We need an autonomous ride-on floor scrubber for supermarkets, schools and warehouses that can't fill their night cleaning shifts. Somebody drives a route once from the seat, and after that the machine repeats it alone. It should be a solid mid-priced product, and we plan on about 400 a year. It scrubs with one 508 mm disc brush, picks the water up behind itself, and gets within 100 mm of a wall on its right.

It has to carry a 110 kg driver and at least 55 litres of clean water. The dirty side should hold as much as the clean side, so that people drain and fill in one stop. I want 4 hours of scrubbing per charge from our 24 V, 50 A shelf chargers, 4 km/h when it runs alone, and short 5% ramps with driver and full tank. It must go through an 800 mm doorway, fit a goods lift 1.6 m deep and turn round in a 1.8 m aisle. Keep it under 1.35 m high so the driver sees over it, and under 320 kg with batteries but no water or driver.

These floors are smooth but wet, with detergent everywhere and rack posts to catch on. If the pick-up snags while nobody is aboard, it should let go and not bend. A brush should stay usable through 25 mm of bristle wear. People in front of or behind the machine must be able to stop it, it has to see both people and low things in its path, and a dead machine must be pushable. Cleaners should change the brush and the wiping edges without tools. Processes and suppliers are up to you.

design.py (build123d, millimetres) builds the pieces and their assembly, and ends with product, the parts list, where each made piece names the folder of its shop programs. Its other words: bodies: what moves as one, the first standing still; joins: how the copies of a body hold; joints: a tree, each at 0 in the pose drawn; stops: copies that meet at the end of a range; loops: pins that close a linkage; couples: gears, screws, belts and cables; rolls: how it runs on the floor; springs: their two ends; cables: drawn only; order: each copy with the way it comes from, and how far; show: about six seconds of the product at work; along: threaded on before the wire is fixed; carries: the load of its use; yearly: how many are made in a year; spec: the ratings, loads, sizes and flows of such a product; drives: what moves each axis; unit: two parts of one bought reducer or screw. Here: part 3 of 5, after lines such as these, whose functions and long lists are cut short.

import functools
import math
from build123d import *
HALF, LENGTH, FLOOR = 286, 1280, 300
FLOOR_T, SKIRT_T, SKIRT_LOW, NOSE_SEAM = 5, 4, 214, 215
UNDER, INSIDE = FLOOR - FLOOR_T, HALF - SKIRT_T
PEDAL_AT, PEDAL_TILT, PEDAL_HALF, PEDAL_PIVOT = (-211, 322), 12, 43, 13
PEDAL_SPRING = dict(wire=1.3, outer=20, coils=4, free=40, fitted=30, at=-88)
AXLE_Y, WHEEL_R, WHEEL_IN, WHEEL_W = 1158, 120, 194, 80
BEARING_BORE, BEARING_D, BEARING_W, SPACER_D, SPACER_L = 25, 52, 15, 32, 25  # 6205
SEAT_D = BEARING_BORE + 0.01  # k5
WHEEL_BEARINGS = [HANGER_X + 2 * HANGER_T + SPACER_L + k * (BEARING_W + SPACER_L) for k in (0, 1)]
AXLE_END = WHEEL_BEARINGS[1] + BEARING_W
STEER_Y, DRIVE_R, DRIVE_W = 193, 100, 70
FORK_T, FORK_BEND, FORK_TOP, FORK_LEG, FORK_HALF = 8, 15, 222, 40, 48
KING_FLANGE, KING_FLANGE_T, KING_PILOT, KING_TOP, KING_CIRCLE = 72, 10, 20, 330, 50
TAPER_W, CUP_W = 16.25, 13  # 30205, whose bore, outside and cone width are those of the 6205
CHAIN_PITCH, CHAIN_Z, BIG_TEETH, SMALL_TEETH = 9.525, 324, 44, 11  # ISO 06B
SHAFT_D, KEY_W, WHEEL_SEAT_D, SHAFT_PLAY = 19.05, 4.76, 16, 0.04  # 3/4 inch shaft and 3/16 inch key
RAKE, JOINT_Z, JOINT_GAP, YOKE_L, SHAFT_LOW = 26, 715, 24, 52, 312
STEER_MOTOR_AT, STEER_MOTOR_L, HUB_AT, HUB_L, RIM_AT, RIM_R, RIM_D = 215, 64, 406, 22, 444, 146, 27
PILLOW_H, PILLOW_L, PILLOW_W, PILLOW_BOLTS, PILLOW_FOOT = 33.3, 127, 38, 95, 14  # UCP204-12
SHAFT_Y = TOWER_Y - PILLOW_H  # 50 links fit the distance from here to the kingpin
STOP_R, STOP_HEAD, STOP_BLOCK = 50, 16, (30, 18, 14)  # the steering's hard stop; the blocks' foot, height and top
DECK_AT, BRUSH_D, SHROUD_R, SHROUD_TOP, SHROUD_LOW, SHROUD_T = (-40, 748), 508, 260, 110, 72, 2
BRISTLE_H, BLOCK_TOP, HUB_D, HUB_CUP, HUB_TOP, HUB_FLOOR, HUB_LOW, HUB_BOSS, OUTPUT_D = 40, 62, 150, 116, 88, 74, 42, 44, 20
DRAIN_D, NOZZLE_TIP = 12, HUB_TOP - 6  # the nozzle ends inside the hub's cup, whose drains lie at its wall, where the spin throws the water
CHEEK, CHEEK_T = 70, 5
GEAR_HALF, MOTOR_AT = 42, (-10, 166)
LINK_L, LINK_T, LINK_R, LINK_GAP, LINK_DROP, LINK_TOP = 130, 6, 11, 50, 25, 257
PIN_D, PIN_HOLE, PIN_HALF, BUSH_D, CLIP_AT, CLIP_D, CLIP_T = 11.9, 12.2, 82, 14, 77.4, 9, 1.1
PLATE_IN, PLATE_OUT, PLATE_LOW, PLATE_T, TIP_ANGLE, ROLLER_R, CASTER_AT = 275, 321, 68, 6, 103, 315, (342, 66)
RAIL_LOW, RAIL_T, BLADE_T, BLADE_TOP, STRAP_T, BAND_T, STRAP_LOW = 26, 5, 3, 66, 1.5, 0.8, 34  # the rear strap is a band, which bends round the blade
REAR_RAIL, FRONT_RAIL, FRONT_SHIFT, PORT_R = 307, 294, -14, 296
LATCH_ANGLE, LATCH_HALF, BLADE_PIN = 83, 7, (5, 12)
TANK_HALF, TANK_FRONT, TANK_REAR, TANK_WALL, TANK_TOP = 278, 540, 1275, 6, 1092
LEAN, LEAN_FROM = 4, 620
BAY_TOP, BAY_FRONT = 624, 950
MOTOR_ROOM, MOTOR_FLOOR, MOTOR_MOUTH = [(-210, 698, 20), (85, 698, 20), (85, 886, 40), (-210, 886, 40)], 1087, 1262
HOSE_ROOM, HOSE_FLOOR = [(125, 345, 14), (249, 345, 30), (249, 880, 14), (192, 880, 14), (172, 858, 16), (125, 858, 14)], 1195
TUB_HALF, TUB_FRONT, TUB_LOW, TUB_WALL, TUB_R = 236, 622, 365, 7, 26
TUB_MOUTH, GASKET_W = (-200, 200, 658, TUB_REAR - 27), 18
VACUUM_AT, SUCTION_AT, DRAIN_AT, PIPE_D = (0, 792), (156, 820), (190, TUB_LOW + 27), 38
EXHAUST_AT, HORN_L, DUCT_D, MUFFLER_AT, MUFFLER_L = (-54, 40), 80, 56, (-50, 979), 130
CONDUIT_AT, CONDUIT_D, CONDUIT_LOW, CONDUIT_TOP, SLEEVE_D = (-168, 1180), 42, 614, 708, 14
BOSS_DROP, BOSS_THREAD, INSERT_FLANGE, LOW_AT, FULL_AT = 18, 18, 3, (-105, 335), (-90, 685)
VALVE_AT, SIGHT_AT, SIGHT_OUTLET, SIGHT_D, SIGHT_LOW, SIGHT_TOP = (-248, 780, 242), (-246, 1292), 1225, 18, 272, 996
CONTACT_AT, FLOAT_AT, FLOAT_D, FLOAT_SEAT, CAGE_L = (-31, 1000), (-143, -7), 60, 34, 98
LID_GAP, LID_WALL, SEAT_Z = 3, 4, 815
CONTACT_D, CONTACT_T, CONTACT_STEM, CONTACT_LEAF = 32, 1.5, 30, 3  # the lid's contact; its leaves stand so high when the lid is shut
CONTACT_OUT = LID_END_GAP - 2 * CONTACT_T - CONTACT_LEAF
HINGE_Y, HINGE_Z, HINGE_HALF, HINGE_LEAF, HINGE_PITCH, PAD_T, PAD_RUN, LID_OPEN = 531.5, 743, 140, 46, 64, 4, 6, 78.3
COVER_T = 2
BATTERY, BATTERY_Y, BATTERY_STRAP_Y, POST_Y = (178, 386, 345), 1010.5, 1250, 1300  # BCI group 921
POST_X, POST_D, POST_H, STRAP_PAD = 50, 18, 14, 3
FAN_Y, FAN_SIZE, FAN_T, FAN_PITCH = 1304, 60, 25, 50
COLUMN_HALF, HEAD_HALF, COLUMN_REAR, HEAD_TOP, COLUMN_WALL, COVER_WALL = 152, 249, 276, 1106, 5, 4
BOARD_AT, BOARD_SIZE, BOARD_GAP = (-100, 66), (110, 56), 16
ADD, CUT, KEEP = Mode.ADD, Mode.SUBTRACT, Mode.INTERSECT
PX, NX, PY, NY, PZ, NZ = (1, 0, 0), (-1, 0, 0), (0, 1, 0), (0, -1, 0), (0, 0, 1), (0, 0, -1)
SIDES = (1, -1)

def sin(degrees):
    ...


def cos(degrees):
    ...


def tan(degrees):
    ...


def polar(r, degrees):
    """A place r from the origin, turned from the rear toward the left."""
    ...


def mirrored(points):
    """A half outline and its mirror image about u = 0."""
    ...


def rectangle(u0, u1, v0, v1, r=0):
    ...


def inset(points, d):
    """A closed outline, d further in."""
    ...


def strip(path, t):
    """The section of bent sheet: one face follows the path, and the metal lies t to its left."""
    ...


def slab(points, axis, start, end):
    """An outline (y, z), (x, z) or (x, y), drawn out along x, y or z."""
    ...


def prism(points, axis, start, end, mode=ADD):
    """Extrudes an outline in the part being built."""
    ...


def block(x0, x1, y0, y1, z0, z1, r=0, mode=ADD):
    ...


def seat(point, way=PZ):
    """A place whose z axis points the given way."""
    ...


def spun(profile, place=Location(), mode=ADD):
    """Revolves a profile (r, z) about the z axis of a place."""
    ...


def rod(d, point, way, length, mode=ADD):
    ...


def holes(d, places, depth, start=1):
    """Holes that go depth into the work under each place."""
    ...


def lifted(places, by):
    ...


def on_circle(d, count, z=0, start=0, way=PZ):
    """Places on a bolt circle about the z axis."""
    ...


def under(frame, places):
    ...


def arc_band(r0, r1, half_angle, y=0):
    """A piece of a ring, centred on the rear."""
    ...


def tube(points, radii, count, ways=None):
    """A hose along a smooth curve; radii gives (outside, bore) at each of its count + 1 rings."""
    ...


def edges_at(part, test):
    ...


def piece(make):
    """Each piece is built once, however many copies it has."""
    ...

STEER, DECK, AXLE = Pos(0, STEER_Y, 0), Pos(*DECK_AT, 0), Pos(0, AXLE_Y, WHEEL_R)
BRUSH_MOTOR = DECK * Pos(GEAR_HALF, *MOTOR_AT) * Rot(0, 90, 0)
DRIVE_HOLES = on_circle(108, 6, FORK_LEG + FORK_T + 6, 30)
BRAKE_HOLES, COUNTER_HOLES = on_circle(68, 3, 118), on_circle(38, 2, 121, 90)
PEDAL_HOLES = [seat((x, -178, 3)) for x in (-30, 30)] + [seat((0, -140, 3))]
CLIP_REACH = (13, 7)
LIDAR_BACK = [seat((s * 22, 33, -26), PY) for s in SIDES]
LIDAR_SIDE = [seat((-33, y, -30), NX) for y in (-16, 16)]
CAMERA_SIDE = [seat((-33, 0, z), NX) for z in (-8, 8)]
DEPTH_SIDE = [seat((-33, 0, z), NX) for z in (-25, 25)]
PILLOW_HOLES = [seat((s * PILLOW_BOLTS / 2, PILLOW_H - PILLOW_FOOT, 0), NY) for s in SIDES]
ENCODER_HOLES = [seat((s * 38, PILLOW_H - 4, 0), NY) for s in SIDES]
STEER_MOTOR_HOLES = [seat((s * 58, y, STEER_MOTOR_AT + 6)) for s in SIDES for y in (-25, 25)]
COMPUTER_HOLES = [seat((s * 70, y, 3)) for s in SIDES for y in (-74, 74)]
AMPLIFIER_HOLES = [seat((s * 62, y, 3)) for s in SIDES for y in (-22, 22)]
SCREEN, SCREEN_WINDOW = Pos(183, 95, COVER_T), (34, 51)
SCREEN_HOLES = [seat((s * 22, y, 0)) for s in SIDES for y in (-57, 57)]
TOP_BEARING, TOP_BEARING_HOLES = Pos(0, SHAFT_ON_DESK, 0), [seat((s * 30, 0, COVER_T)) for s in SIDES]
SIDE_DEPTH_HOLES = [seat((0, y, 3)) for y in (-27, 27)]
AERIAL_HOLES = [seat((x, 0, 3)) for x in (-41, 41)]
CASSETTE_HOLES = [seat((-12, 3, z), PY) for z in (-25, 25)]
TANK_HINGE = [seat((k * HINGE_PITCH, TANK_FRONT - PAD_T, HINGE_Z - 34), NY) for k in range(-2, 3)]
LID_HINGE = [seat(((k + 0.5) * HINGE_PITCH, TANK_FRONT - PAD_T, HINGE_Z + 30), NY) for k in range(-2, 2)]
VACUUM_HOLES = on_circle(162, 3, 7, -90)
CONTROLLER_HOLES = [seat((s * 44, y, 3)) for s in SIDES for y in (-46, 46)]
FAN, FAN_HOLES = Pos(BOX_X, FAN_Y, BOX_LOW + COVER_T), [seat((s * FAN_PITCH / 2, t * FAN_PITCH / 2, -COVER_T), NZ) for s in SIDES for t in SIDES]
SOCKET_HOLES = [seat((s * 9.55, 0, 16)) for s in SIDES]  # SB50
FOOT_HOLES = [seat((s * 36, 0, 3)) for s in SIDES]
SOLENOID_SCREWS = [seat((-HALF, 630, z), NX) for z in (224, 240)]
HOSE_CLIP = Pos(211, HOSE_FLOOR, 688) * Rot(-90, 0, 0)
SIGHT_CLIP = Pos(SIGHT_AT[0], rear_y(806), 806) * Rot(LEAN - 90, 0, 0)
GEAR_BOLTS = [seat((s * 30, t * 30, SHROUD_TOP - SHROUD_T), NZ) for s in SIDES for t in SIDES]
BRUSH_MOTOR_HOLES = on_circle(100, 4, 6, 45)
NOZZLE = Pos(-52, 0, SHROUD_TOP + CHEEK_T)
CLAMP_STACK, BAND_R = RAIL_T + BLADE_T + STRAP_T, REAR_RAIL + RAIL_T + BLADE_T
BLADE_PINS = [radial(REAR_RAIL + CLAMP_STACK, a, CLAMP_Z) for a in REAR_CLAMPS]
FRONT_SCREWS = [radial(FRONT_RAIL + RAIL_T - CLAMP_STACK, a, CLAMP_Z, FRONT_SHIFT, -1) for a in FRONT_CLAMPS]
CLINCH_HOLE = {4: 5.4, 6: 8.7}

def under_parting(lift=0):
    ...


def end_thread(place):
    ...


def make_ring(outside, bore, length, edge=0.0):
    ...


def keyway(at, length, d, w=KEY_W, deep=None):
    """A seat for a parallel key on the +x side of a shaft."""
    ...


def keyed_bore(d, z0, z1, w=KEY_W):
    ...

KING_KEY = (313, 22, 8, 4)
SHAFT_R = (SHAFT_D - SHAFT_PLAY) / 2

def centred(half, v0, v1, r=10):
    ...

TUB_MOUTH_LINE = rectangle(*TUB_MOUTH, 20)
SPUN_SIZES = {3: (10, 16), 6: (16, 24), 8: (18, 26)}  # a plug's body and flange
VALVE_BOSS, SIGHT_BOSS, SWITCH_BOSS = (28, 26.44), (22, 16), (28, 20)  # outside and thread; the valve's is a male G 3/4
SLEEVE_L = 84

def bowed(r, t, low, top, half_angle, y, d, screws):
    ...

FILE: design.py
@piece
def make_front_rail():
    return bowed(FRONT_RAIL, RAIL_T, RAIL_LOW, PLATE_LOW, TIP_ANGLE - 4, FRONT_SHIFT, 5, FRONT_SCREWS)


@piece
def make_rear_blade():
    return bowed(REAR_RAIL + RAIL_T, BLADE_T, 0, BLADE_TOP, TIP_ANGLE + 1, 0, 6, BLADE_PINS)


@piece
def make_front_blade():
    with BuildPart() as p:
        add(bowed(FRONT_RAIL - BLADE_T, BLADE_T, 0, BLADE_TOP, TIP_ANGLE - 3, FRONT_SHIFT, 6, FRONT_SCREWS))
        add([Pos(0, FRONT_SHIFT, 0) * Rot(0, 0, a) * slab(centred(4, -5, 12, 0), "y", 280, 300) for a in range(-75, 76, 15)], mode=CUT)  # water passes these notches
    return p.part


@piece
def make_rear_strap():
    """Its left end hooks on the last pin, and the latch at its right end draws it tight over the blade."""
    start, end = -LATCH_ANGLE - LATCH_HALF, TIP_ANGLE - 1.5
    with BuildPart() as p:
        prism(Rot(0, 0, -(start + end) / 2) * arc_band(BAND_R, BAND_R + BAND_T, (end - start) / 2), "z", STRAP_LOW, BLADE_TOP)
        holes(8, BLADE_PINS[1:-1], STRAP_T + 1)
        holes(5.5, BLADE_PINS[-1:], STRAP_T + 1)
    return p.part


@piece
def make_front_strap():
    return bowed(FRONT_RAIL - BLADE_T - STRAP_T, STRAP_T, STRAP_LOW, BLADE_TOP, TIP_ANGLE - 4, FRONT_SHIFT, 5.5, FRONT_SCREWS)


SPIGOT = (PIPE_D, PIPE_D - 3, 12)


@piece
def make_hose_spigot():
    return make_ring(*SPIGOT)


# pipes welded into the tank's walls: outside, bore, and both ends measured from the outer face
SUCTION_PIPE, DRAIN_PIPE, INTAKE_PIPE = ((PIPE_D, PIPE_D - 4, *ends) for ends in ((-160, 25), (-42, 28), (-57, 0)))
# the conduit leads the cables dry through the solution, the duct the exhaust hose and the cooling air, and the sleeve the lid's lead
CONDUIT_PIPE, DUCT_PIPE = ((d, d - 4, CONDUIT_LOW - CONDUIT_TOP, 0) for d in (CONDUIT_D, DUCT_D))
SLEEVE_PIPE = (SLEEVE_D, 8, -SLEEVE_L, 0)


def pipe(outside, bore, start, end):
    return make_ring(outside, bore, end - start)


@piece
def make_suction_pipe():
    return pipe(*SUCTION_PIPE)


@piece
def make_drain_pipe():
    return pipe(*DRAIN_PIPE)


@piece
def make_intake_pipe():
    return pipe(*INTAKE_PIPE)


@piece
def make_conduit():
    return pipe(*CONDUIT_PIPE)


@piece
def make_exhaust_duct():
    return pipe(*DUCT_PIPE)


@piece
def make_lead_sleeve():
    return pipe(*SLEEVE_PIPE)


@piece
def make_pedal_spring():
    return make_ring(PEDAL_SPRING["outer"], PEDAL_SPRING["outer"] - 2 * PEDAL_SPRING["wire"], PEDAL_SPRING["fitted"])


# ======================================================================== standard parts
HEADS = {"ISO7380": {3: (5.7, 1.65), 4: (7.6, 2.2), 5: (9.5, 2.75), 6: (10.5, 3.3), 8: (14, 4.4)}, "TAPPING": {4.2: (8, 3.5)},
         "ISO4762": {3: (5.5, 3), 4: (7, 4), 6: (10, 6), 10: (STOP_HEAD, 10)}, "ISO4017": {5: (8, 3.5), 6: (10, 4), 8: (13, 5.3), 10: (16, 6.4)}, "ISO10642": {6: (13.44, 3.72)}}
NUTS, WASHERS, CLINCH_BODY = {10: (16, 11.4), 12: (18, 14.4)}, {10: (20, 10.5, 2), 12: (24, 13, 2.5)}, {4: (7.9, 2), 6: (11, 4)}
END_WASHER, WIDE_WASHER, TANK_WASHER, PANEL_THREAD, PANEL_NUT_T, THIN_NUT = (32, 8.4, 3), (16, 6.4, 1.6), (40, 8.4, 3), 22, 5, 4
TIGHT = 0.02  # a press-in part is so much larger than its hole, on each side


def hexagon(across, z0, z1, mode=ADD):
    prism([polar(across / 2 / cos(30), 90 + 60 * k) for k in range(6)], "z", z0, z1, mode)


def disc(d, z0, z1, mode=ADD, at=(0, 0)):
    rod(d, (*at, z0), PZ, z1 - z0, mode)


@piece
def make_screw(standard, d, length):
    across, high = HEADS.get(standard, {}).get(d, (d, 0))
    r, top = across / 2, high * (standard != "ISO10642")
    with BuildPart() as p:
        spun([(0, 0), (d / 2, 0), (d / 2, d / 10 - length), (0.4 * d, -length), (0, -length)])
        if standard == "ISO4017":
            hexagon(across, 0, high)
        elif high:
            shapes = {"ISO10642": [(0, 0), (r, 0), (d / 2, -high), (0, -high)], "ISO4762": [(0, 0), (r, 0), (r, high), (0, high)]}
            spun(shapes.get(standard, [(0, 0), (r, 0), (r, 0.3 * high), (0.75 * r, 0.75 * high), (0.4 * r, high), (0, high)]))
        if standard != "ISO4017":
            hexagon(0.55 * d, top - 0.3 * d, top, CUT)
    return p.part


@piece
def make_insert(d, length):
    with BuildPart() as p:
        spun(rectangle(d / 2, d / 2 + 0.5, -length, 0))
    return p.part


@piece
def make_closed_insert(d):
    with BuildPart() as p:
        disc(1.5 * d + 2 * TIGHT, -2 * d, 0)
        disc(d, 1.5 - 2 * d, 0, CUT)
    return p.part


@piece
def make_spun_insert(d):
    """A closed HDPE plug with a brass thread moulded in; its flange is spin-welded to the wall."""
    body, flange = SPUN_SIZES[d]
    with BuildPart() as p:
        disc(flange, 0, INSERT_FLANGE)
        disc(body, -2 * d - 2, 0)
        disc(d, INSERT_FLANGE - 2 * d, INSERT_FLANGE, CUT)
    return p.part


@piece
def make_clinch_nut(d):
    across, high = CLINCH_BODY[d]
    with BuildPart() as p:
        disc(across, 0, high)
        disc(CLINCH_HOLE[d], -0.9, 0)
        disc(d, -0.9, high, CUT)
    return p.part


@piece
def make_peg(d, length):
    with BuildPart() as p:
        disc(d, 0, length)
    return p.part


def snap_stem(wall):
    """A split stem for an 8 hole, whose barbs spring out behind the wall."""
    spun([(2.6, 0), (3.85, 0), (3.85, -wall - 0.2), (4.5, -wall - 0.2), (3.4, -wall - 4), (2.6, -wall - 4)])
    block(-5, 5, -1, 1, -wall - 4, 0, mode=CUT)


@piece
def make_lock_nut(d):
    across, high = NUTS[d]
    with BuildPart() as p:
        hexagon(across, 0, 0.75 * high)
        disc(across - 0.4, 0, high)
        disc(d, 0, high, CUT)
    return p.part


@piece
def make_thin_nut():
    with BuildPart() as p:
        hexagon(13, 0, THIN_NUT)
        disc(8, 0, THIN_NUT, CUT)
    return p.part


@piece
def make_dome_nut():
    with BuildPart() as p:
        hexagon(13, 0, 6.4)
        spun([(0, 0), (6.15, 0), (6.15, 16, 6.1), (0, 16)])
        disc(8, 0, 9.6, CUT)
    return p.part


@piece
def make_thumb_screw():
    with BuildPart() as p:
        spun([(0, -10), (2.5, -10), (2.5, 0), (4.5, 0), (4.5, 0.5), (8, 0.5), (8, 3.5), (0, 3.5)])
        holes(1.6, on_circle(16.6, 18, 3.5), 3)
    return p.part


@piece
def make_cable_clip():
    x, z = CLIP_REACH
    with BuildPart() as p:
        block(-6, x, -6, 6, 0, 2)
        rod(2 * z, (x, -6, z), PY, 12)
        rod(10, (x, -6, z), PY, 12, CUT)
        disc(5.5, 0, 2, CUT)
    return p.part


@piece
def make_washer(outside, bore, thickness):
    return make_ring(outside, bore, thickness)


@piece
def make_panel_nut():
    with BuildPart() as p:
        hexagon(26, 0, PANEL_NUT_T)
        disc(PANEL_THREAD, 0, PANEL_NUT_T, CUT)
    return p.part


@piece
def make_grommet(hole, t=FLOOR_T):
    """A rubber lining for a cable's hole in a plate."""
    r = hole / 2
    with BuildPart() as p:
        spun([(r - 2, 1.5, 1), (r + 2, 1.5, 1), (r + 2, 0), (r, 0), (r, -t), (r + 2, -t), (r + 2, -t - 1.5, 1), (r - 2, -t - 1.5, 1)])
    return p.part


@piece
def make_e_clip():
    with BuildPart() as p:
        spun(rectangle(CLIP_D / 2, 9.25, 0, CLIP_T))
        block(0, 10, -3.8, 3.8, 0, CLIP_T, mode=CUT)
    return p.part


@piece
def make_bush():
    with BuildPart() as p:
        spun([(6, 0), (10, 0), (10, 1), (BUSH_D / 2 + TIGHT, 1), (BUSH_D / 2 + TIGHT, 1 + LINK_T), (6, 1 + LINK_T)])
    return p.part


@piece
def make_key(at, length, d, w=KEY_W, deep=None, high=None):
    floor = d / 2 - (deep or w / 2 + 0.3)
    with BuildPart() as p:
        prism(rectangle(-w / 2, w / 2, at - length / 2, at + length / 2, w / 2), "x", floor, floor + (high or w))
    return p.part


@piece
def make_inner_ring():
    return make_ring(33.6, BEARING_BORE, BEARING_W)


@piece
def make_outer_ring():
    return make_ring(BEARING_D, 34, BEARING_W, 0.3)


@piece
def make_bearing_cone():
    """With its rollers, cage and seal."""
    with BuildPart() as p:
        spun([(BEARING_BORE / 2, 0), (22.5, 0), (23, TAPER_W - CUP_W), (20.1, BEARING_W), (BEARING_BORE / 2, BEARING_W)])
    return p.part


@piece
def make_bearing_cup():
    with BuildPart() as p:
        spun([(23.1, TAPER_W - CUP_W), (BEARING_D / 2, TAPER_W - CUP_W), (BEARING_D / 2, TAPER_W), (19.9, TAPER_W)])
    return p.part


@piece
def make_standoff():
    return make_ring(4.2, 3, BOARD_GAP + COVER_T)


# ======================================================================== wheels and traction; along their axis
@piece
def make_rear_tyre():
    with BuildPart() as p:
        spun([(88, WHEEL_IN), (WHEEL_R, WHEEL_IN, 9), (WHEEL_R, WHEEL_IN + WHEEL_W, 9), (88, WHEEL_IN + WHEEL_W)])
    return p.part


@piece
def make_rear_hub():
    a, b = WHEEL_BEARINGS
    inner, outer, r = WHEEL_IN + 3, WHEEL_IN + WHEEL_W - 3, (BEARING_D - 0.012) / 2
    with BuildPart() as p:
        spun([(88, inner), (82, inner), (80, a + 22, 4), (34, a + 22, 4), (33, a), (r, a), (r, a + BEARING_W), (23, a + BEARING_W), (23, b), (r, b), (r, AXLE_END), (33, AXLE_END),
              (34, b - 8, 4), (80, b - 8, 4), (82, outer), (88, outer)])
    return p.part


GEAR_CASE_R, MOTOR_CAN, MOTOR_TAIL, ROTOR_SHAFT = 70, 90, 104, 12
RELEASE_LEVER = mirrored([(14, 36), (6, 54), (6, 85, 5)])
FLANGE_LOW = FORK_LEG + FORK_T


@piece
def make_drive_tyre():
    with BuildPart() as p:
        spun([(GEAR_CASE_R, -DRIVE_W / 2), (DRIVE_R, -DRIVE_W / 2, 8), (DRIVE_R, DRIVE_W / 2, 8), (GEAR_CASE_R, DRIVE_W / 2)])
    return p.part


@piece
def make_gear_case():
    side = -DRIVE_W / 2
    with BuildPart() as p:
        spun([(52.2, 22), (GEAR_CASE_R, 22), (GEAR_CASE_R, side), (76, side), (76, -60, 3), (64, -64, 4), (58, -74, 6), (24, -76), (22, -79), (0, -79), (0, -62), (12, -62), (12, side), (52.2, side)])
        for place in on_circle(146, 6, side, 15, NZ):
            spun([(0, 0), (11, 0), (10, 29, 2), (5.5, 29), (5.5, 34, 1), (0, 34)], place)
    return p.part


@piece
def make_wheel_spindle():
    with BuildPart() as p:
        spun([(12, -34), (52, -34), (52, 24), (62, 24), (62, FORK_LEG), (MOTOR_CAN / 2 + 0.2, FORK_LEG), (MOTOR_CAN / 2 + 0.2, -14), (12, -14)])
        holes(6, DRIVE_HOLES, 28)
    return p.part


@piece
def make_sun_gear():
    with BuildPart() as p:
        disc(22, -61, -15)
        disc(ROTOR_SHAFT - 2 * TIGHT, -40, -15, CUT)
        block(5, 7, -5, 5, -40, -15)  # the flat
    return p.part


def armature(shaft, z0, z1, core, c0, c1, flat=0):
    """A motor's rotor: shaft, core and commutator."""
    disc(shaft, z0, z1)
    disc(core, c0, c1)
    disc(0.55 * core, c1, c1 + 12)
    if flat:
        block(shaft / 2 - 1, shaft, -shaft, shaft, z0, z0 + flat, mode=CUT)


@piece
def make_traction_stator():
    with BuildPart() as p:
        disc(MOTOR_CAN, -13, MOTOR_TAIL)
        disc(124, FLANGE_LOW, FLANGE_LOW + 6)
        disc(61, -4, 94, CUT)
        disc(ROTOR_SHAFT + 0.1, -13, MOTOR_TAIL, CUT)
        holes(6.6, DRIVE_HOLES, 6)
        holes(4, BRAKE_HOLES, 24)
    return p.part


@piece
def make_traction_rotor():
    with BuildPart() as p:
        armature(ROTOR_SHAFT, -40, 125, 60, -3.8, 80, 25)
    return p.part


@piece
def make_brake():
    """Its lever, reached from the left, lifts the springs off, so that a dead machine can be pushed."""
    top = BRAKE_HOLES[0].position.Z
    with BuildPart() as p:
        spun([(29, MOTOR_TAIL), (40, MOTOR_TAIL), (40, top, 1), (6.4, top), (6.4, MOTOR_TAIL + 5), (29, MOTOR_TAIL + 5)])
        prism(RELEASE_LEVER, "z", MOTOR_TAIL + 7, MOTOR_TAIL + 11)
        holes(4.5, BRAKE_HOLES, 14)
        holes(3, COUNTER_HOLES, 10)
    return p.part


@piece
def make_brake_disc():
    with BuildPart() as p:
        spun(rectangle(ROTOR_SHAFT / 2 - TIGHT, 28, MOTOR_TAIL + 0.3, MOTOR_TAIL + 4.7))
    return p.part


@piece
def make_wheel_encoder():
    low, ears = BRAKE_HOLES[0].position.Z, COUNTER_HOLES[0].position.Z
    with BuildPart() as p:
        prism(rectangle(-24, 24, -7, 7, 6.9), "z", low, ears)
        disc(30, low, low + 10)
        disc(25, low, low + 8, CUT)
        holes(3.4, COUNTER_HOLES, 3)
    return p.part


@piece
def make_encoder_disc():
    with BuildPart() as p:
        spun(rectangle(ROTOR_SHAFT / 2 - TIGHT, 12, 119, 124))
    return p.part


# ======================================================================== chain, joint and handwheel
ROLLER_D, CHAIN_INSIDE, CHAIN_PLATE, CHAIN_DEEP, CHAIN_PIN, CHAIN_LINKS = 6.35, 5.72, 1.3, 8.2, (3.28, 13.5), 50  # ISO 06B
SPROCKET_SCREW = seat((0, -SHAFT_R - 6, CHAIN_Z + 14), NY)
YOKE_SCREWS = [seat((0, -SHAFT_R - 8, s * (JOINT_GAP + 14)), NY) for s in (-1, 1)]
PILLOW_SCREW, ENCODER_SCREW = seat((0, -SHAFT_R - 6, 14.5), NY), seat((0, -SHAFT_R - 6, -17), NY)
SPROCKET_T = CHAIN_INSIDE - 0.4
STOP_SCREW = seat((0, STOP_R, CHAIN_Z - SPROCKET_T / 2), NZ)


def pitch_radius(teeth):
    return CHAIN_PITCH / 2 / sin(180 / teeth)


def toothed(teeth):
    """The toothed plate of a sprocket."""
    r, half = pitch_radius(teeth), SPROCKET_T / 2
    disc(2 * r + 4, CHAIN_Z - half, CHAIN_Z + half)
    gap = slab([(-ROLLER_D / 2, r - ROLLER_D / 2, 2.6), (ROLLER_D / 2, r - ROLLER_D / 2, 2.6), (ROLLER_D / 2 + 1, r + 3), (-ROLLER_D / 2 - 1, r + 3)], "z", CHAIN_Z - 3, CHAIN_Z + 3)
    add([Rot(0, 0, 360 * k / teeth) * gap for k in range(teeth)], mode=CUT)


@piece
def make_big_sprocket():
    with BuildPart() as p:
        toothed(BIG_TEETH)
        spun([(0, UNDER), (SPACER_D / 2, UNDER), (SPACER_D / 2, FLOOR + 1), (24, FLOOR + 2), (24, KING_TOP), (0, KING_TOP)])
        keyed_bore(SEAT_D + 0.02, UNDER, KING_TOP, KING_KEY[2])
        holes(10.5, [STOP_SCREW], SPROCKET_T)
    return p.part


@piece
def make_small_sprocket():
    with BuildPart() as p:
        toothed(SMALL_TEETH)
        disc(32, CHAIN_Z + 8, CHAIN_Z + 20)
        disc(24.6, CHAIN_Z, CHAIN_Z + 8)
        keyed_bore(SHAFT_D, CHAIN_Z - 5, CHAIN_Z + 20)
        holes(6, [SPROCKET_SCREW], 8, 2)
    return p.part


def chain_line(out):
    """All that lies within the chain's pitch line, and out beyond it."""
    small, big = pitch_radius(SMALL_TEETH) + out, pitch_radius(BIG_TEETH) + out
    a = 90 + math.degrees(math.asin((big - small) / (STEER_Y - SHAFT_Y)))
    front, rear = ([Vector(polar(r, angle)) + Vector(0, y) for angle in (a, middle, -a)] for r, y, middle in ((small, SHAFT_Y, 180), (big, STEER_Y, 0)))
    return Face(Wire([Edge.make_three_point_arc(*front), Edge.make_line(front[2], rear[2]), Edge.make_three_point_arc(*rear[::-1]), Edge.make_line(rear[0], front[0])]))


@piece
def make_chain():
    half, line = CHAIN_INSIDE / 2, chain_line(0).outer_wire()
    with BuildPart() as p:
        for s in SIDES:
            prism(chain_line(CHAIN_DEEP / 2).cut(chain_line(-CHAIN_DEEP / 2)).face(), "z", CHAIN_Z + s * half, CHAIN_Z + s * (half + CHAIN_PLATE))
        with Locations(*(line @ (k / CHAIN_LINKS) + Vector(0, 0, CHAIN_Z) for k in range(CHAIN_LINKS))):
            Cylinder(ROLLER_D / 2, CHAIN_INSIDE)
            Cylinder(CHAIN_PIN[0] / 2, CHAIN_PIN[1])
    return p.part


@piece
def make_pillow_block():
    foot = PILLOW_H - PILLOW_FOOT
    with BuildPart() as p:
        prism(mirrored([(33, PILLOW_H), (31, -31.5, 29)]), "z", -11, 11)
        prism(rectangle(-PILLOW_L / 2, PILLOW_L / 2, -PILLOW_W / 2, PILLOW_W / 2, 8), "y", foot, PILLOW_H)
        disc(47.1, -PILLOW_W / 2, PILLOW_W / 2, CUT)
        holes(13, PILLOW_HOLES, PILLOW_FOOT)
    return p.part


@piece
def make_pillow_ring():
    with BuildPart() as p:
        disc(47, -8.5, 8.5)
        disc(31, -12.7, 18.3)
        disc(SHAFT_D, -12.7, 18.3, CUT)
        holes(6, [PILLOW_SCREW], 8)
    return p.part


@piece
def make_steering_encoder():
    with BuildPart() as p:
        prism(mirrored([(45, PILLOW_H), (45, PILLOW_H - 4), (28, PILLOW_H - 4), (28, -28, 27)]), "z", -11, 11)
        disc(31.1, -11, 11, CUT)
        holes(4.5, ENCODER_HOLES, 4)
    return p.part


@piece
def make_encoder_sleeve():
    with BuildPart() as p:
        spun(rectangle(SHAFT_D / 2, 15.5, -22, 11))
        holes(6, [ENCODER_SCREW], 8)
    return p.part


def make_yoke(side):
    """Half of the universal joint: the lower has its eyes along x, the upper along y."""
    with BuildPart() as p:
        disc(38, *sorted((side * JOINT_GAP, side * YOKE_L)))
        for s in SIDES:
            prism([(-8, side * JOINT_GAP), (-8, -side * 8, 7.9), (8, -side * 8, 7.9), (8, side * JOINT_GAP)], "y" if side > 0 else "x", s * 12.5, s * 17)
        rod(8.05, (0, -20, 0) if side > 0 else (-20, 0, 0), PY if side > 0 else PX, 40, CUT)
        keyed_bore(SHAFT_D, *sorted((side * JOINT_GAP, side * YOKE_L)))
        holes(6, [YOKE_SCREWS[side > 0]], 10, 3)
    return p.part


@piece
def make_cross():
    with BuildPart() as p:
        for way in (Vector(PX), Vector(PY)):
            rod(8, way * -17, way, 34)
            rod(10, way * -12.4, way, 24.8)
        block(-6, 6, -6, 6, -6, 6)
    return p.part


@piece
def make_steering_motor():
    low, top = STEER_MOTOR_AT, STEER_MOTOR_AT + STEER_MOTOR_L
    with BuildPart() as p:
        block(-68, 68, -35, 35, low, low + 6, 8)
        spun([(0, low), (46, low), (46, top, 5), (0, top)])
        disc(30.1, low, top, CUT)
        holes(6.6, STEER_MOTOR_HOLES, 6)
    return p.part


@piece
def make_steering_output():
    low, top = STEER_MOTOR_AT, STEER_MOTOR_AT + STEER_MOTOR_L + 1
    with BuildPart() as p:
        disc(30, low, top)
        disc(38, top - 0.9, top)
        keyed_bore(SHAFT_D, low, top)
    return p.part


@piece
def make_collar():
    low = STEER_MOTOR_AT + STEER_MOTOR_L + 1
    with BuildPart() as p:
        spun(rectangle(SHAFT_R, 19, low, low + 12))
        block(-20, 0, -0.8, 0.8, low, low + 12, mode=CUT)
    return p.part


@piece
def make_top_bearing():
    """Takes the driver's pull on the handwheel off the motor's gear; its holes in the console have play, to line it up"""
    with BuildPart() as p:
        prism(mirrored([(8, -18, 12), (38, -7, 6), (38, 7, 6), (8, 18, 12)]), "z", -7, 0)
        disc(32, -16, 0)
        disc(SHAFT_D + 0.05, -16, 0, CUT)
        holes(5, TOP_BEARING_HOLES, COVER_T + 7)
    return p.part


CAP_D, CAP_AT = 44, RIM_AT + 6


@piece
def make_handwheel():
    with BuildPart() as p:
        spun(rectangle(RIM_R - RIM_D / 2, RIM_R + RIM_D / 2, RIM_AT - RIM_D / 2, RIM_AT + RIM_D / 2, RIM_D / 2 - 1))
        spun([(0, HUB_AT), (24, HUB_AT), (42, RIM_AT - 6, 10), (40, CAP_AT + 4, 6), (0, CAP_AT + 4)])
        for angle in (0, 120, 240):
            add(Rot(0, 0, angle) * Pos(0, 0, RIM_AT - 8) * Rot(3, 0, 0) * slab(rectangle(-16, 16, -7, 7, 6), "y", 26, RIM_R))
        disc(CAP_D, HUB_AT + HUB_L, CAP_AT + 5, CUT)
        keyed_bore(WHEEL_SEAT_D, HUB_AT, HUB_AT + HUB_L)
    return p.part


@piece
def make_wheel_cap():
    with BuildPart() as p:
        spun([(0, CAP_AT + 2), (19, CAP_AT + 2), (19, CAP_AT - 4), (CAP_D / 2 + 0.5, CAP_AT - 4), (CAP_D / 2 + 0.5, CAP_AT + 4), (27, CAP_AT + 4), (26, CAP_AT + 7, 2), (0, CAP_AT + 8)])
    return p.part


# ======================================================================== sensors, electronics and controls
def footed(half, deep, hole_d, places, r=3):
    block(-half, half, -deep, deep, 0, 3, r)
    holes(hole_d, places, 3)


def finned(half, deep, high, pitch=10):
    block(-half, half, -deep, deep, 3, high)
    add([slab(rectangle(x - 3, x + 3, high - 10, high + 1), "y", -deep, deep) for x in range(pitch - half, half - 5, pitch)], mode=CUT)


@piece
def make_computer():
    with BuildPart() as p:
        footed(80, 82, 4.5, COMPUTER_HOLES)
        finned(60, 80, 70)
    return p.part


@piece
def make_amplifier():
    with BuildPart() as p:
        footed(70, 30, 4.5, AMPLIFIER_HOLES)
        finned(50, 28, 36)
    return p.part


@piece
def make_controller():
    with BuildPart() as p:
        footed(50, 52, 6.6, CONTROLLER_HOLES, 6)
        finned(37, 50, 48)
    return p.part


@piece
def make_contactor():
    with BuildPart() as p:
        footed(45, 20, 6.6, FOOT_HOLES)
        block(-26, 26, -24, 24, 3, 46, 8)
        for s in SIDES:
            rod(8, (s * 14, -24, 26), NY, 12)
    return p.part


@piece
def make_breakers():
    with BuildPart() as p:
        footed(45, 20, 6.6, FOOT_HOLES)
        block(-28, 28, -24, 24, 3, 36, 3)
        for k in range(6):
            disc(7, 36, 44, at=(9 * k - 22.5, 0))
    return p.part


@piece
def make_charge_socket():
    with BuildPart() as p:
        block(-18.3, 18.3, -24, 24, 0, 16, 2)
        for s in SIDES:
            block(s * 10 - 6, s * 10 + 6, -24, -9, 2, 14, mode=CUT)
        rod(4, (0, -24, 8), PY, 15, CUT)  # the pilot contact
        holes(3.6, SOCKET_HOLES, 16)
    return p.part


@piece
def make_battery():
    wide, long, high = BATTERY
    with BuildPart() as p:
        block(-wide / 2, wide / 2, 0, long, 0, high, 8)
        for s in SIDES:
            disc(POST_D, high, high + POST_H, at=(s * POST_X, POST_Y - BATTERY_Y))
    return p.part


@piece
def make_terminal_boot():
    """It covers a post and its lugs; the leads leave by its spout"""
    with BuildPart() as p:
        prism([(-12, -24), (12, -24), (12, 12, 11), (-12, 12, 11)], "z", 0, POST_H + 4)
        fillet(p.faces().sort_by(Axis.Z)[-1].edges().filter_by(lambda edge: edge.center().Y > -23), 2)
        disc(POST_D - 0.4, 0, POST_H + 1, CUT)
        block(-8, 8, -24, 0, 5, POST_H + 1, mode=CUT)
    return p.part


@piece
def make_fan():
    half = FAN_SIZE / 2
    with BuildPart() as p:
        block(-half, half, -half, half, 0, FAN_T, 4)
        disc(FAN_SIZE - 3, 0, FAN_T, CUT)
        disc(26, 2, FAN_T)
        add([Rot(0, 0, 90 * k + 45) * slab(rectangle(-1.5, 1.5, 12, half), "z", FAN_T - 3, FAN_T) for k in range(4)])
        add([Rot(0, 0, 360 * k / 7) * slab([(-6, 4), (-5, 4), (6, 19), (5, 19)], "y", 10, 27) for k in range(7)])
        holes(4, FAN_HOLES, COVER_T + FAN_T)
    return p.part


@piece
def make_horn():
    with BuildPart() as p:
        spun([(0, -8), (3, -8), (3, 0), (12, 0), (12, 6), (28, 8), (28, 20, 2), (10, 22), (10, 18), (0, 18)])
    return p.part


@piece
def make_lidar():
    with BuildPart() as p:
        block(-30, 30, -30, 30, -52, -3, 5)
        spun([(0, -3), (25, -3), (25, 4), (23, 5), (20, 22), (22, 23), (22, 27, 2), (0, 27)])
        holes(4, lifted(LIDAR_BACK + LIDAR_SIDE, -3), 8)
    return p.part


def lens(place, d):
    spun([(0, 0.5), (d / 2, 0.5), (d / 2, 0), (0.3 * d, -3), (0, -1.5)], place, CUT)


@piece
def make_front_camera():
    with BuildPart() as p:
        block(-30, 18, -10, 10, -15, 15, 2)
        rod(28, (0, -10, 0), NY, 7)
        lens(seat((0, -17, 0), NY), 20)
        holes(4, lifted(CAMERA_SIDE, -3), 8)
    return p.part


@piece
def make_depth_camera():
    with BuildPart() as p:
        prism(rectangle(-30, 26, -36, 36, 4), "y", -12, 12)
        prism(rectangle(-10, 10, -10, 10, 2), "y", -14, -12)
        for s in SIDES:
            lens(seat((0, -12, s * 23), NY), 18)
        holes(4, lifted(DEPTH_SIDE, -3), 8)
    return p.part


def barrel(deep):
    """The threaded body of a pilot device, behind its panel."""
    disc(PANEL_THREAD, -16, 0)
    disc(PANEL_THREAD - 2, -deep, -16)


@piece
def make_side_camera():
    with BuildPart() as p:
        barrel(26)
        spun([(0, 0), (15.5, 0), (15, 5, 1), (0, 5)])
        lens(Pos(0, 0, 5), 20)
    return p.part


@piece
def make_side_depth_camera():
    with BuildPart() as p:
        footed(17, 32, 4.5, SIDE_DEPTH_HOLES)
        block(-16, 16, -22, 22, 3, 11, 3)
        for s in SIDES:
            lens(Pos(0, s * 11, 11), 14)
    return p.part


@piece
def make_aerial():
    with BuildPart() as p:
        prism(rectangle(-48, 48, -7, 7, 6.9), "z", 0, 3)
        prism(rectangle(-35, 35, 0, 11, 3), "y", -7, 7)
        holes(4.5, AERIAL_HOLES, 3)
    return p.part


@piece
def make_lamp_grommet():
    with BuildPart() as p:
        spun([(7.5, -12), (9, -12), (10.2, -COLUMN_WALL - 0.2), (9.5, -COLUMN_WALL - 0.2), (9.5, 0), (13, 0), (13, 3, 2), (7.5, 3)])
    return p.part


@piece
def make_turn_lamp():
    with BuildPart() as p:
        spun([(0, -16), (7.5, -16), (7.5, 3), (9, 3), (8, 9, 6), (0, 9)])
    return p.part


@piece
def make_stop_body():
    with BuildPart() as p:
        barrel(44)
        disc(29, 0, 12)
    return p.part


@piece
def make_stop_knob():
    with BuildPart() as p:
        spun([(0, 12), (14, 12), (15, 16), (16.5, 18), (16.5, 32, 3), (0, 33)])
    return p.part


def make_button(across, high):
    with BuildPart() as p:
        barrel(40)
        spun([(0, 0), (across / 2, 0), (across / 2, 0.7 * high, 0.3 * high), (across / 2 - 4, 0.7 * high), (across / 2 - 4.5, 0.9 * high), (0, high)])
    return p.part


@piece
def make_key_switch():
    with BuildPart() as p:
        barrel(40)
        spun([(0, 0), (14, 0), (13, 6), (0, 6)])
        prism([(-4, 6), (4, 6), (4, 12), (11, 14, 3), (11, 30, 6), (-11, 30, 6), (-11, 14, 3), (-4, 12)], "y", -1.5, 1.5)
    return p.part


@piece
def make_flow_knob():
    with BuildPart() as p:
        barrel(34)
        spun([(0, 0), (14, 0), (14, 4), (11, 5), (10, 15, 2), (0, 15)])
    return p.part


@piece
def make_screen():
    x, y = (half - 0.5 for half in SCREEN_WINDOW)
    with BuildPart() as p:
        block(-x, x, -y, y, -25, 0, 3)
        block(-x - 2, x + 2, -y - 11.5, y + 11.5, -9, -COVER_T, 4)
        holes(4, SCREEN_HOLES, 8.5)
    return p.part


@piece
def make_light_pipe():
    with BuildPart() as p:
        spun([(0, -16), (2.6 + TIGHT, -16), (2.6 + TIGHT, 0), (4, 0), (3, 2), (0, 2.5)])
    return p.part


@piece
def make_beacon_base():
    with BuildPart() as p:
        barrel(20)
        spun([(0, 0), (34, 0), (34, 34, 1), (30 + TIGHT, 34), (30 + TIGHT, 42), (0, 42)])
    return p.part


@piece
def make_beacon_lens():
    with BuildPart() as p:
        ribs = [(30 - k / 9 + 0.7 * (k % 2), 52 + 3 * k) for k in range(21)]
        spun([(30, 34), (33, 34), (33, 48), (30, 50), *ribs, (27.5, 122, 7), (0, 124), (0, 122), (25.5, 120, 5), (28, 48), (30, 44)])
    return p.part


@piece
def make_belt_cassette():
    plan = lambda grow: [(0, 0), (86 + grow, 0, 32), (86 + grow, -76, 32), (0, -76)]
    with BuildPart() as p:
        prism(plan(0), "z", -66, 66)
        prism([(0, -66), (90, -52), (90, 52), (0, 66)], "y", -80, 0, KEEP)
        fillet(edges_at(p, lambda c, t: abs(c.Z) > 45 and c.X > 1), 6)
        prism(plan(2), "z", -31, 31)
        for z in (-42, 42):  # the seams of its end caps
            add(slab(rectangle(4, 100, -90, 10), "z", z - 0.6, z + 0.6).cut(slab(inset(plan(0), 1), "z", z - 1, z + 1)), mode=CUT)
        for z in (-22, 22):
            prism(plan(3), "z", z - 1.5, z + 1.5)
        block(80, 104, -36, -14, -30, 30, 4)
        block(-20, 12, 0, 3, -33, 33)
        block(0, 12, -3, 0, -33, 33)
        holes(4.5, CASSETTE_HOLES, 3)
    return p.part


@piece
def make_latch_knob():
    with BuildPart() as p:
        spun([(0, -10), (3, -10), (3, 0), (16, 0), (15, 6, 3), (0, 7)])
        block(-2.5, 2.5, -14, 14, 5, 14, 2)
    return p.part


@piece
def make_seat_switch():
    with BuildPart() as p:
        spun([(0, 0), (32, 0), (31, 4.8), (0, 4.8)])
        snap_stem(LID_WALL)
    return p.part


@piece
def make_tank_contact():
    """Its ribbed stem is pushed into the sleeve to suit the lid, which then presses its leaves down by 5 of their 8."""
    face = CONTACT_OUT + CONTACT_T
    with BuildPart() as p:
        disc(SLEEVE_PIPE[1] + 0.24, CONTACT_OUT - CONTACT_STEM, CONTACT_OUT)
        disc(CONTACT_D, CONTACT_OUT, face)
        for across in range(-9, 10, 6):
            prism([(-12, face), (8, face), (1, face + CONTACT_LEAF), (-1, face + CONTACT_LEAF)], "y", across - 1.5, across + 1.5)
    return p.part


@piece
def make_lid_contact():
    with BuildPart() as p:
        disc(CONTACT_D, 0, CONTACT_T)
        snap_stem(LID_WALL)
    return p.part


@piece
def make_full_switch():
    """It hangs from the lid into the tub, and trips 12 before the ball shuts the intake."""
    with BuildPart() as p:
        spun([(0, 0), (11, 0), (11, 3), (4, 4), (4, 32), (12, 32, 2), (12, 50, 2), (6, 50), (6, 53), (0, 53)])
        snap_stem(LID_WALL)
    return p.part


@piece
def make_low_switch():
    """It screws into the bay's front wall from outside, and trips with about 6 L left."""
    d, inner = SWITCH_BOSS[1], -TANK_WALL - BOSS_DROP
    with BuildPart() as p:
        hexagon(24, 0, 8)
        spun([(0, 0), (d / 2, 0), (d / 2, -BOSS_THREAD), (5, -BOSS_THREAD), (5, inner - 14), (8.5, inner - 14), (8.5, inner - 54, 3), (0, inner - 54)])
    return p.part


TREADLE_L, TREADLE_T, SPRING_TOP = 128, 5, 3 + PEDAL_SPRING["fitted"]

@piece
def make_pedal_base():
    with BuildPart() as p:
        block(-PEDAL_HALF, PEDAL_HALF, -190, 18, 0, 3, 6)
        for s in SIDES:
            prism([(-12, 3), (-7, PEDAL_PIVOT + 7, 6), (7, PEDAL_PIVOT + 7, 6), (12, 3)], "x", s * (PEDAL_HALF - 5), s * PEDAL_HALF)
        rod(8, (-PEDAL_HALF, 0, PEDAL_PIVOT), PX, 2 * PEDAL_HALF)
        block(-20, 20, -122, -110, 3, PEDAL_PIVOT + 2)
        disc(PEDAL_SPRING["outer"] - 2 * PEDAL_SPRING["wire"] - 0.8, 3, 6, at=(0, PEDAL_SPRING["at"]))
        holes(5.5, PEDAL_HOLES, 3)
    return p.part


@piece
def make_treadle():
    half, tilt = PEDAL_HALF - 5.3, Pos(0, 0, PEDAL_PIVOT) * Rot(-PEDAL_TILT, 0, 0)
    with BuildPart() as p:
        add(tilt * slab(rectangle(-half, half, -TREADLE_L, 0, 5), "z", 2, 2 + TREADLE_T))
        add([tilt * slab(rectangle(4 - half, half - 4, y, y + 5, 2), "z", 3, 4 + TREADLE_T) for y in range(8 - TREADLE_L, -15, 14)])
        rod(16, (-half, 0, PEDAL_PIVOT), PX, 2 * half)
        prism([(0, PEDAL_PIVOT + 6), (16, 6), (16, 3), (10, 3), (0, PEDAL_PIVOT - 6)], "x", -half, half)
        rod(8.2, (-half, 0, PEDAL_PIVOT), PX, 2 * half, CUT)
        disc(PEDAL_SPRING["outer"] + 3, SPRING_TOP, SPRING_TOP + 3, at=(0, PEDAL_SPRING["at"]))
        disc(PEDAL_SPRING["outer"] + 1, SPRING_TOP - 9, SPRING_TOP, CUT, (0, PEDAL_SPRING["at"]))
    return p.part


# ======================================================================== lid hinge, vacuum and water
KNUCKLES, KNUCKLE_D = 7, 9


def make_leaf(side):
    """A leaf of the lid's hinge; the lower one carries the pin."""
    face, pitch = TANK_FRONT - PAD_T, 2 * HINGE_HALF / KNUCKLES
    with BuildPart() as p:
        block(-HINGE_HALF, HINGE_HALF, face - 2, face, *sorted((HINGE_Z + side * 5.2, HINGE_Z + side * HINGE_LEAF)))
        for k in range(side > 0, KNUCKLES, 2):
            x = k * pitch - HINGE_HALF + 0.2
            rod(KNUCKLE_D, (x, HINGE_Y, HINGE_Z), PX, pitch - 0.4)
            block(x, x + pitch - 0.4, face - 2, face, *sorted((HINGE_Z + side, HINGE_Z + side * 6)))
        rod(4.2 if side > 0 else 4, (-HINGE_HALF, HINGE_Y, HINGE_Z), PX, 2 * HINGE_HALF, CUT if side > 0 else ADD)
        holes(6.6, lifted(LID_HINGE if side > 0 else TANK_HINGE, 2), 2)
    return p.part


@piece
def make_gasket():
    """A push-on seal round the mouth of the tub; the lid squeezes its bulb."""
    with BuildPart() as p:
        prism(inset(TUB_MOUTH_LINE, -GASKET_W), "z", 700, 1000)
        prism(inset(TUB_MOUTH_LINE, 3), "z", 700, 1000, CUT)
        prism(under_parting(LID_GAP + 1.9), "x", -HALF, HALF, KEEP)
        prism(under_parting(-TUB_WALL), "x", -HALF, HALF, CUT)
        add(slab(inset(TUB_MOUTH_LINE, -30), "z", 690, 1010).cut(slab(TUB_MOUTH_LINE, "z", 690, 1010)).intersect(slab(under_parting(), "x", -HALF, HALF)), mode=CUT)
    return p.part


VACUUM_SQUEEZE = 1.3


@piece
def make_vacuum_gasket():
    return make_ring(130, 44, 3 + VACUUM_SQUEEZE)


@piece
def make_vacuum_stator():
    with BuildPart() as p:
        spun([(17, 3), (72.5, 3, 5), (72.5, 60, 5), (42, 62), (42, 140, 8), (0, 146), (0, 134), (5.1, 134), (5.1, 128), (23, 128), (23, 64), (5.1, 64), (5.1, 57), (70, 57), (70, 6), (17, 6)])
        for place in VACUUM_HOLES:
            rod(15, place.position, NZ, 7)
            add(Rot(0, 0, math.degrees(math.atan2(place.position.Y, place.position.X))) * slab(rectangle(71, 81, -7, 7), "z", 3, 7))
        rod(34, (EXHAUST_AT[0], 0, EXHAUST_AT[1]), PY, HORN_L)
        disc(140, 6, 57, CUT)
        rod(30, (EXHAUST_AT[0], 2, EXHAUST_AT[1]), PY, HORN_L, CUT)
        holes(6.6, VACUUM_HOLES, 7)
    return p.part


@piece
def make_vacuum_rotor():
    with BuildPart() as p:
        armature(10, 9, 133.8, 45, 64.2, 114)
        for z in (9, 36):  # two stages
            disc(128, z + 9, z + 10)
            add([Rot(0, 0, 45 * k) * slab([(18, 0), (62, 14), (62, 15), (18, 1)], "z", z, z + 9) for k in range(8)])
    return p.part


@piece
def make_muffler():
    """Its tail snaps into the floor plate, and blows the exhaust out under the machine"""
    with BuildPart() as p:
        spun([(15, -FLOOR_T - 3), (19, -FLOOR_T - 3), (20.8, -FLOOR_T - 0.2), (20, -FLOOR_T - 0.2), (20, 0), (23, 0), (23, MUFFLER_L - 34), (17, MUFFLER_L - 25), (17, MUFFLER_L), (15, MUFFLER_L)])
    return p.part


CAGE_LOW = FLOAT_AT[1] - CAGE_L
FLOAT_RISE = CAGE_L - FLOAT_D / 2 - math.sqrt(FLOAT_D ** 2 - FLOAT_SEAT ** 2) / 2
INTAKE = Pos(VACUUM_AT[0], MOTOR_FLOOR, VACUUM_AT[1])


@piece
def make_float_cage():
    """Its cuff pushes onto the intake pipe. The ball shuts it with the water 17 below the tub's rim."""
    (y, seat_z), riser, cuff = FLOAT_AT, -79, INTAKE_PIPE[2]
    with BuildPart() as p:
        rod(PIPE_D + 4, (0, cuff + 20, 0), NY, cuff + 20 - riser)
        disc(PIPE_D + 6, -23, seat_z, at=(0, riser))
        prism(rectangle(-36, 36, y - 36, riser + 23, 20), "z", seat_z, seat_z + 30)
        disc(FLOAT_D + 8, CAGE_LOW - 3, seat_z, at=(0, y))
        disc(FLOAT_D + 2, CAGE_LOW, seat_z, CUT, (0, y))
        add([Pos(0, y, 0) * Rot(0, 0, 45 * k) * slab(rectangle(-7, 7, CAGE_LOW + 8, seat_z - 10, 4), "y", 25, 36) for k in range(1, 8)], mode=CUT)
        prism(rectangle(-33, 33, y - 33, riser + 19, 17), "z", seat_z + 3, seat_z + 27, CUT)
        disc(FLOAT_SEAT, seat_z, seat_z + 3, CUT, (0, y))
        disc(PIPE_D - 2, -18, seat_z + 3, CUT, (0, riser))
        rod(PIPE_D - 4, (0, 0, 0), NY, -riser, CUT)
        rod(PIPE_D - 2 * TIGHT, (0, 0, 0), NY, -cuff, CUT)
    return p.part


@piece
def make_float_ball():
    with BuildPart() as p:
        with Locations((0, FLOAT_AT[0], CAGE_LOW + FLOAT_D / 2)):
            Sphere(FLOAT_D / 2)
    return p.part


HOSE_Y, CUFF_BORE = HOSE_FLOOR + 50, PIPE_D - 2  # rubber cuffs are stretched onto their pipes
CUFF_LOW = SUCTION_AT[1] - 66
SUCTION_WAY = [(SUCTION_AT[0], HOSE_Y, CUFF_LOW + 2), (160, HOSE_Y - 4, 690), (158, HOSE_Y - 8, 625), (148, HOSE_Y - 30, 584), (140, HOSE_Y - 70, 574)]
DRAIN_Y, DRAIN_CUFF = HOSE_FLOOR + 33, (640, 728)
DRAIN_WAY = [(DRAIN_AT[0], BAY_FRONT + 30, DRAIN_AT[1]), (203, 1014, 391), (206, 1075, 378), (208, 1140, 346), (213, 1205, 332), (220, 1248, 377), (227, 1250, 470), (219, 1236, 580), (HOSE_CLIP.position.X, DRAIN_Y, DRAIN_CUFF[0])]


def corrugated(points, outside, bore, ways):
    count = 2 * round(Edge.make_spline([Vector(q) for q in points]).length / 10)
    return tube(points, lambda k: (outside / 2 - 2.2 * (k % 2 == 0), bore / 2), count, ways)


@piece
def make_suction_cuff():
    x, z = SUCTION_AT
    with BuildPart() as p:
        with BuildLine():
            way = FilletPolyline((x, HOSE_FLOOR + 2, z), (x, HOSE_Y, z), (x, HOSE_Y, CUFF_LOW), radius=25)
        with BuildSketch(Plane(way @ 0, z_dir=PY)):
            Circle(23)
            Circle(CUFF_BORE / 2, mode=CUT)
        sweep()
        add(Pos(x, HOSE_Y, CUFF_LOW) * Solid.make_cylinder(23, 3), mode=CUT)
    return p.part


@piece
def make_suction_hose():
    with BuildPart() as p:
        add(Pos(0, 0, 1) * corrugated(SUCTION_WAY, 46, PIPE_D - 2, [NZ, NY]))
    return p.part


@piece
def make_drain_hose():
    with BuildPart() as p:
        add(corrugated(DRAIN_WAY, 40, 32, [PY, PZ]))
    return p.part


@piece
def make_drain_socket():
    with BuildPart() as p:
        spun([(CUFF_BORE / 2, 4), (23, 4), (23, 30), (16, 30), (16, DRAIN_PIPE[3]), (CUFF_BORE / 2, DRAIN_PIPE[3])])
    return p.part


@piece
def make_hose_clamp(r, low):
    """Drawn tight on a cuff of radius r."""
    with BuildPart() as p:
        spun(rectangle(r - 0.4, r + 0.4, low, low + 9))
        rod(9, (-12, -r - 4.5, low + 4.5), PX, 24)
    return p.part


@piece
def make_drain_cuff():
    low, top = DRAIN_CUFF
    with BuildPart() as p:
        spun([(16, low), (26, low), (26, low + 10), (24, low + 12), (24, top - 16), (26, top - 14), (26, top), (0, top + 6), (0, top - 4), (19, top - 4), (19, low + 12), (16, low + 10)])
        prism(strip([(22, top), (33, top + 3, 7), (33, top - 30, 40), (24, low + 8)], 2), "y", -4, 4)  # the cap's tether
    return p.part


def make_clip(d, reach):
    """A saddle for a hose of diameter d whose middle stands reach off the wall; its jaws are a little closer than the hose."""
    r = d / 2 - 0.3
    with BuildPart() as p:
        prism([(-r - 2, reach + 0.3 * r), (-r - 2, 0, r / 3), (r + 2, 0, r / 3), (r + 2, reach + 0.3 * r), (r, reach + 0.3 * r), (r, reach - r, r), (-r, reach - r, r), (-r, reach + 0.3 * r)], "y", -7, 7)
        disc(9, 3, reach, CUT)
        disc(4.5, 0, 3, CUT)
    return p.part


SIGHT_REACH = 17
SIGHT_HEAD = SIGHT_CLIP * Pos(0, SIGHT_CLIP.position.Z - SIGHT_TOP, SIGHT_REACH) * Rot(90, 0, 0)


@piece
def make_sight_tube():
    x, y = SIGHT_AT
    head = SIGHT_HEAD.position
    with BuildPart() as p:
        with BuildLine():
            way = FilletPolyline((x, SIGHT_OUTLET + 16, SIGHT_LOW), (x, y, SIGHT_LOW), (x, y, head.Z - (y - head.Y) / tan(LEAN)), head, radius=24)
        with BuildSketch(Plane(way @ 0, z_dir=PY)):
            Circle(SIGHT_D / 2)
            Circle(6.5, mode=CUT)
        sweep()
    return p.part


@piece
def make_sight_cap():
    with BuildPart() as p:
        spun([(SIGHT_D / 2 - 0.3, -22), (16, -22), (16, 3, 3), (0.75, 3), (0.75, 0), (SIGHT_D / 2 - 0.3, 0)])  # with a vent
        holes(4, on_circle(34, 12, 3), 20)
    return p.part


@piece
def make_kink_guard():
    with BuildPart() as p:
        spun([(SIGHT_D / 2 - 0.3, 0), *((SIGHT_D / 2 + 0.6 + 2 * (k % 2), 2.5 * k) for k in range(15)), (SIGHT_D / 2 - 0.3, 35)])
    return p.part


@piece
def make_boss(outside, bore):
    return make_ring(outside, bore, TANK_WALL + BOSS_DROP)


@piece
def make_valve_boss():
    outside, thread_d = VALVE_BOSS
    with BuildPart() as p:
        spun([(8, 0), (outside / 2, 0), (outside / 2, TANK_WALL + 5), (thread_d / 2, TANK_WALL + 5), (thread_d / 2, TANK_WALL + BOSS_DROP), (8, TANK_WALL + BOSS_DROP)])
    return p.part


@piece
def make_sight_elbow():
    drop = FLOOR - BOSS_DROP - SIGHT_LOW
    with BuildPart() as p:
        disc(SIGHT_BOSS[1], -BOSS_THREAD, 0)
        disc(22, 0, drop + 10)
        spun([(0, 0), (6.6, 0), (6.6, 22), (7.2, 22), (6.6, 28), (7.2, 28), (6.4, 34), (0, 34)], seat((0, 0, drop), PY))  # two barbs
        disc(11, -BOSS_THREAD, drop + 6, CUT)
        rod(9, (0, 0, drop), PY, 34, CUT)
    return p.part


@piece
def make_fill_strainer():
    with BuildPart() as p:
        spun([(0, -50), (13, -50), (15.7, -8), (15.7, 0), (19, 0), (19, 2), (14.5, 2), (14.5, -8), (11.5, -48.5), (0, -48.5)])
        add([Rot(0, 0, 45 * k) * slab(rectangle(-1, 1, -44, -14), "y", 8, 18) for k in range(8)], mode=CUT)
    return p.part


UNION_WASHER, UNION_SEAT, UNION_THREAD = (24, 15, 2), 5, 10


@piece
def make_valve():
    """A shut-off valve and a strainer with its bowl, ahead of it. A union nut draws its collar onto the boss, so that it goes on without turning."""
    drop = FLOOR - BOSS_DROP - VALVE_AT[2]
    with BuildPart() as p:
        disc(24, UNION_WASHER[2], UNION_SEAT)
        disc(20, UNION_SEAT, drop)
        disc(28, drop - 14, drop + 14)
        rod(20, (0, 0, drop), NY, 72)
        disc(40, drop - 14, drop + 36, at=(0, -48))
        rod(9, (0, -72, drop), NY, 14)
        block(-5, 5, -8, 34, drop + 14, drop + 20, 3)
        disc(12, 0, drop + 4, CUT)
        rod(6, (0, 0, drop), NY, 86, CUT)
    return p.part


@piece
def make_union_nut():
    with BuildPart() as p:
        hexagon(30, -UNION_THREAD, UNION_SEAT + 3)
        disc(VALVE_BOSS[1], -UNION_THREAD, UNION_SEAT, CUT)
        disc(20.4, UNION_SEAT, UNION_SEAT + 3, CUT)
    return p.part


@piece
def make_solenoid():
    """Its barbs are in line with the valve's."""
    y, z = SOLENOID_SCREWS[0].position.Y, VALVE_AT[2]
    with BuildPart() as p:
        block(-INSIDE, 16 - INSIDE, y - 8, y + 8, z - 25, z + 13)
        block(14 - INSIDE, 50 - INSIDE, y - 18, y + 18, z - 13, z + 13, 4)
        disc(30, z + 13, z + 48, at=(VALVE_AT[0], y))
        rod(9, (VALVE_AT[0], y - 30, z), PY, 60)
        holes(5, SOLENOID_SCREWS, 14)
    return p.part


@piece
def make_nozzle():
    with BuildPart() as p:
        tip = NOZZLE_TIP - NOZZLE.position.Z
        spun([(2.5, tip), (4, tip), (4, -CHEEK_T), (5, -CHEEK_T), (5, 0), (7, 0), (7, 8), (4.5, 8), (4.5, 26), (2.5, 26)])
    return p.part


# ======================================================================== brush, actuators and squeegee fittings
GEAR_LOW, CROWN_AT, OUTPUT_KEY = SHROUD_TOP + CHEEK_T, 141, (58, 25, OUTPUT_D, 6, 3.5)


@piece
def make_brush_gearbox():
    with BuildPart() as p:
        block(-GEAR_HALF, GEAR_HALF, MOTOR_AT[0] - 44, GEAR_HALF, GEAR_LOW, MOTOR_AT[1] + 44, 2)
        disc(72, CROWN_AT - 0.2, MOTOR_AT[1] - 12, CUT)
        disc(28.1, GEAR_LOW, CROWN_AT, CUT)
        rod(25, (12, *MOTOR_AT), PX, GEAR_HALF, CUT)
        holes(8, GEAR_BOLTS, 24)
        holes(6, under(DECK.inverse() * BRUSH_MOTOR, BRUSH_MOTOR_HOLES), 19)
    return p.part


@piece
def make_brush_output():
    with BuildPart() as p:
        spun([(0, HUB_LOW + 0.5), (OUTPUT_D / 2 - 0.01, HUB_LOW + 0.5), (OUTPUT_D / 2 - 0.01, HUB_FLOOR), (14, HUB_FLOOR), (14, CROWN_AT), (35, CROWN_AT), (35, MOTOR_AT[1] - 12.2), (0, MOTOR_AT[1] - 12.2)])
        end_thread(seat((0, 0, HUB_LOW + 0.5), NZ))
        keyway(*OUTPUT_KEY)
    return p.part


@piece
def make_brush_pinion():
    with BuildPart() as p:
        disc(24, -29, -1)
        disc(ROTOR_SHAFT - 2 * TIGHT, -21, -1, CUT)
        block(5, 7, -5, 5, -21, -1)  # the flat
    return p.part


@piece
def make_brush_stator():
    with BuildPart() as p:
        block(-43, 43, -43, 43, 0, 6, 5)
        spun([(0, 6), (43, 6), (43, 170, 6), (0, 170)])
        disc(57, 12, 156, CUT)
        disc(ROTOR_SHAFT + 0.1, 0, 164, CUT)
        holes(6.6, BRUSH_MOTOR_HOLES, 6)
    return p.part


@piece
def make_brush_rotor():
    with BuildPart() as p:
        armature(ROTOR_SHAFT, -21, 163.8, 56, 12.2, 140, 20)
    return p.part
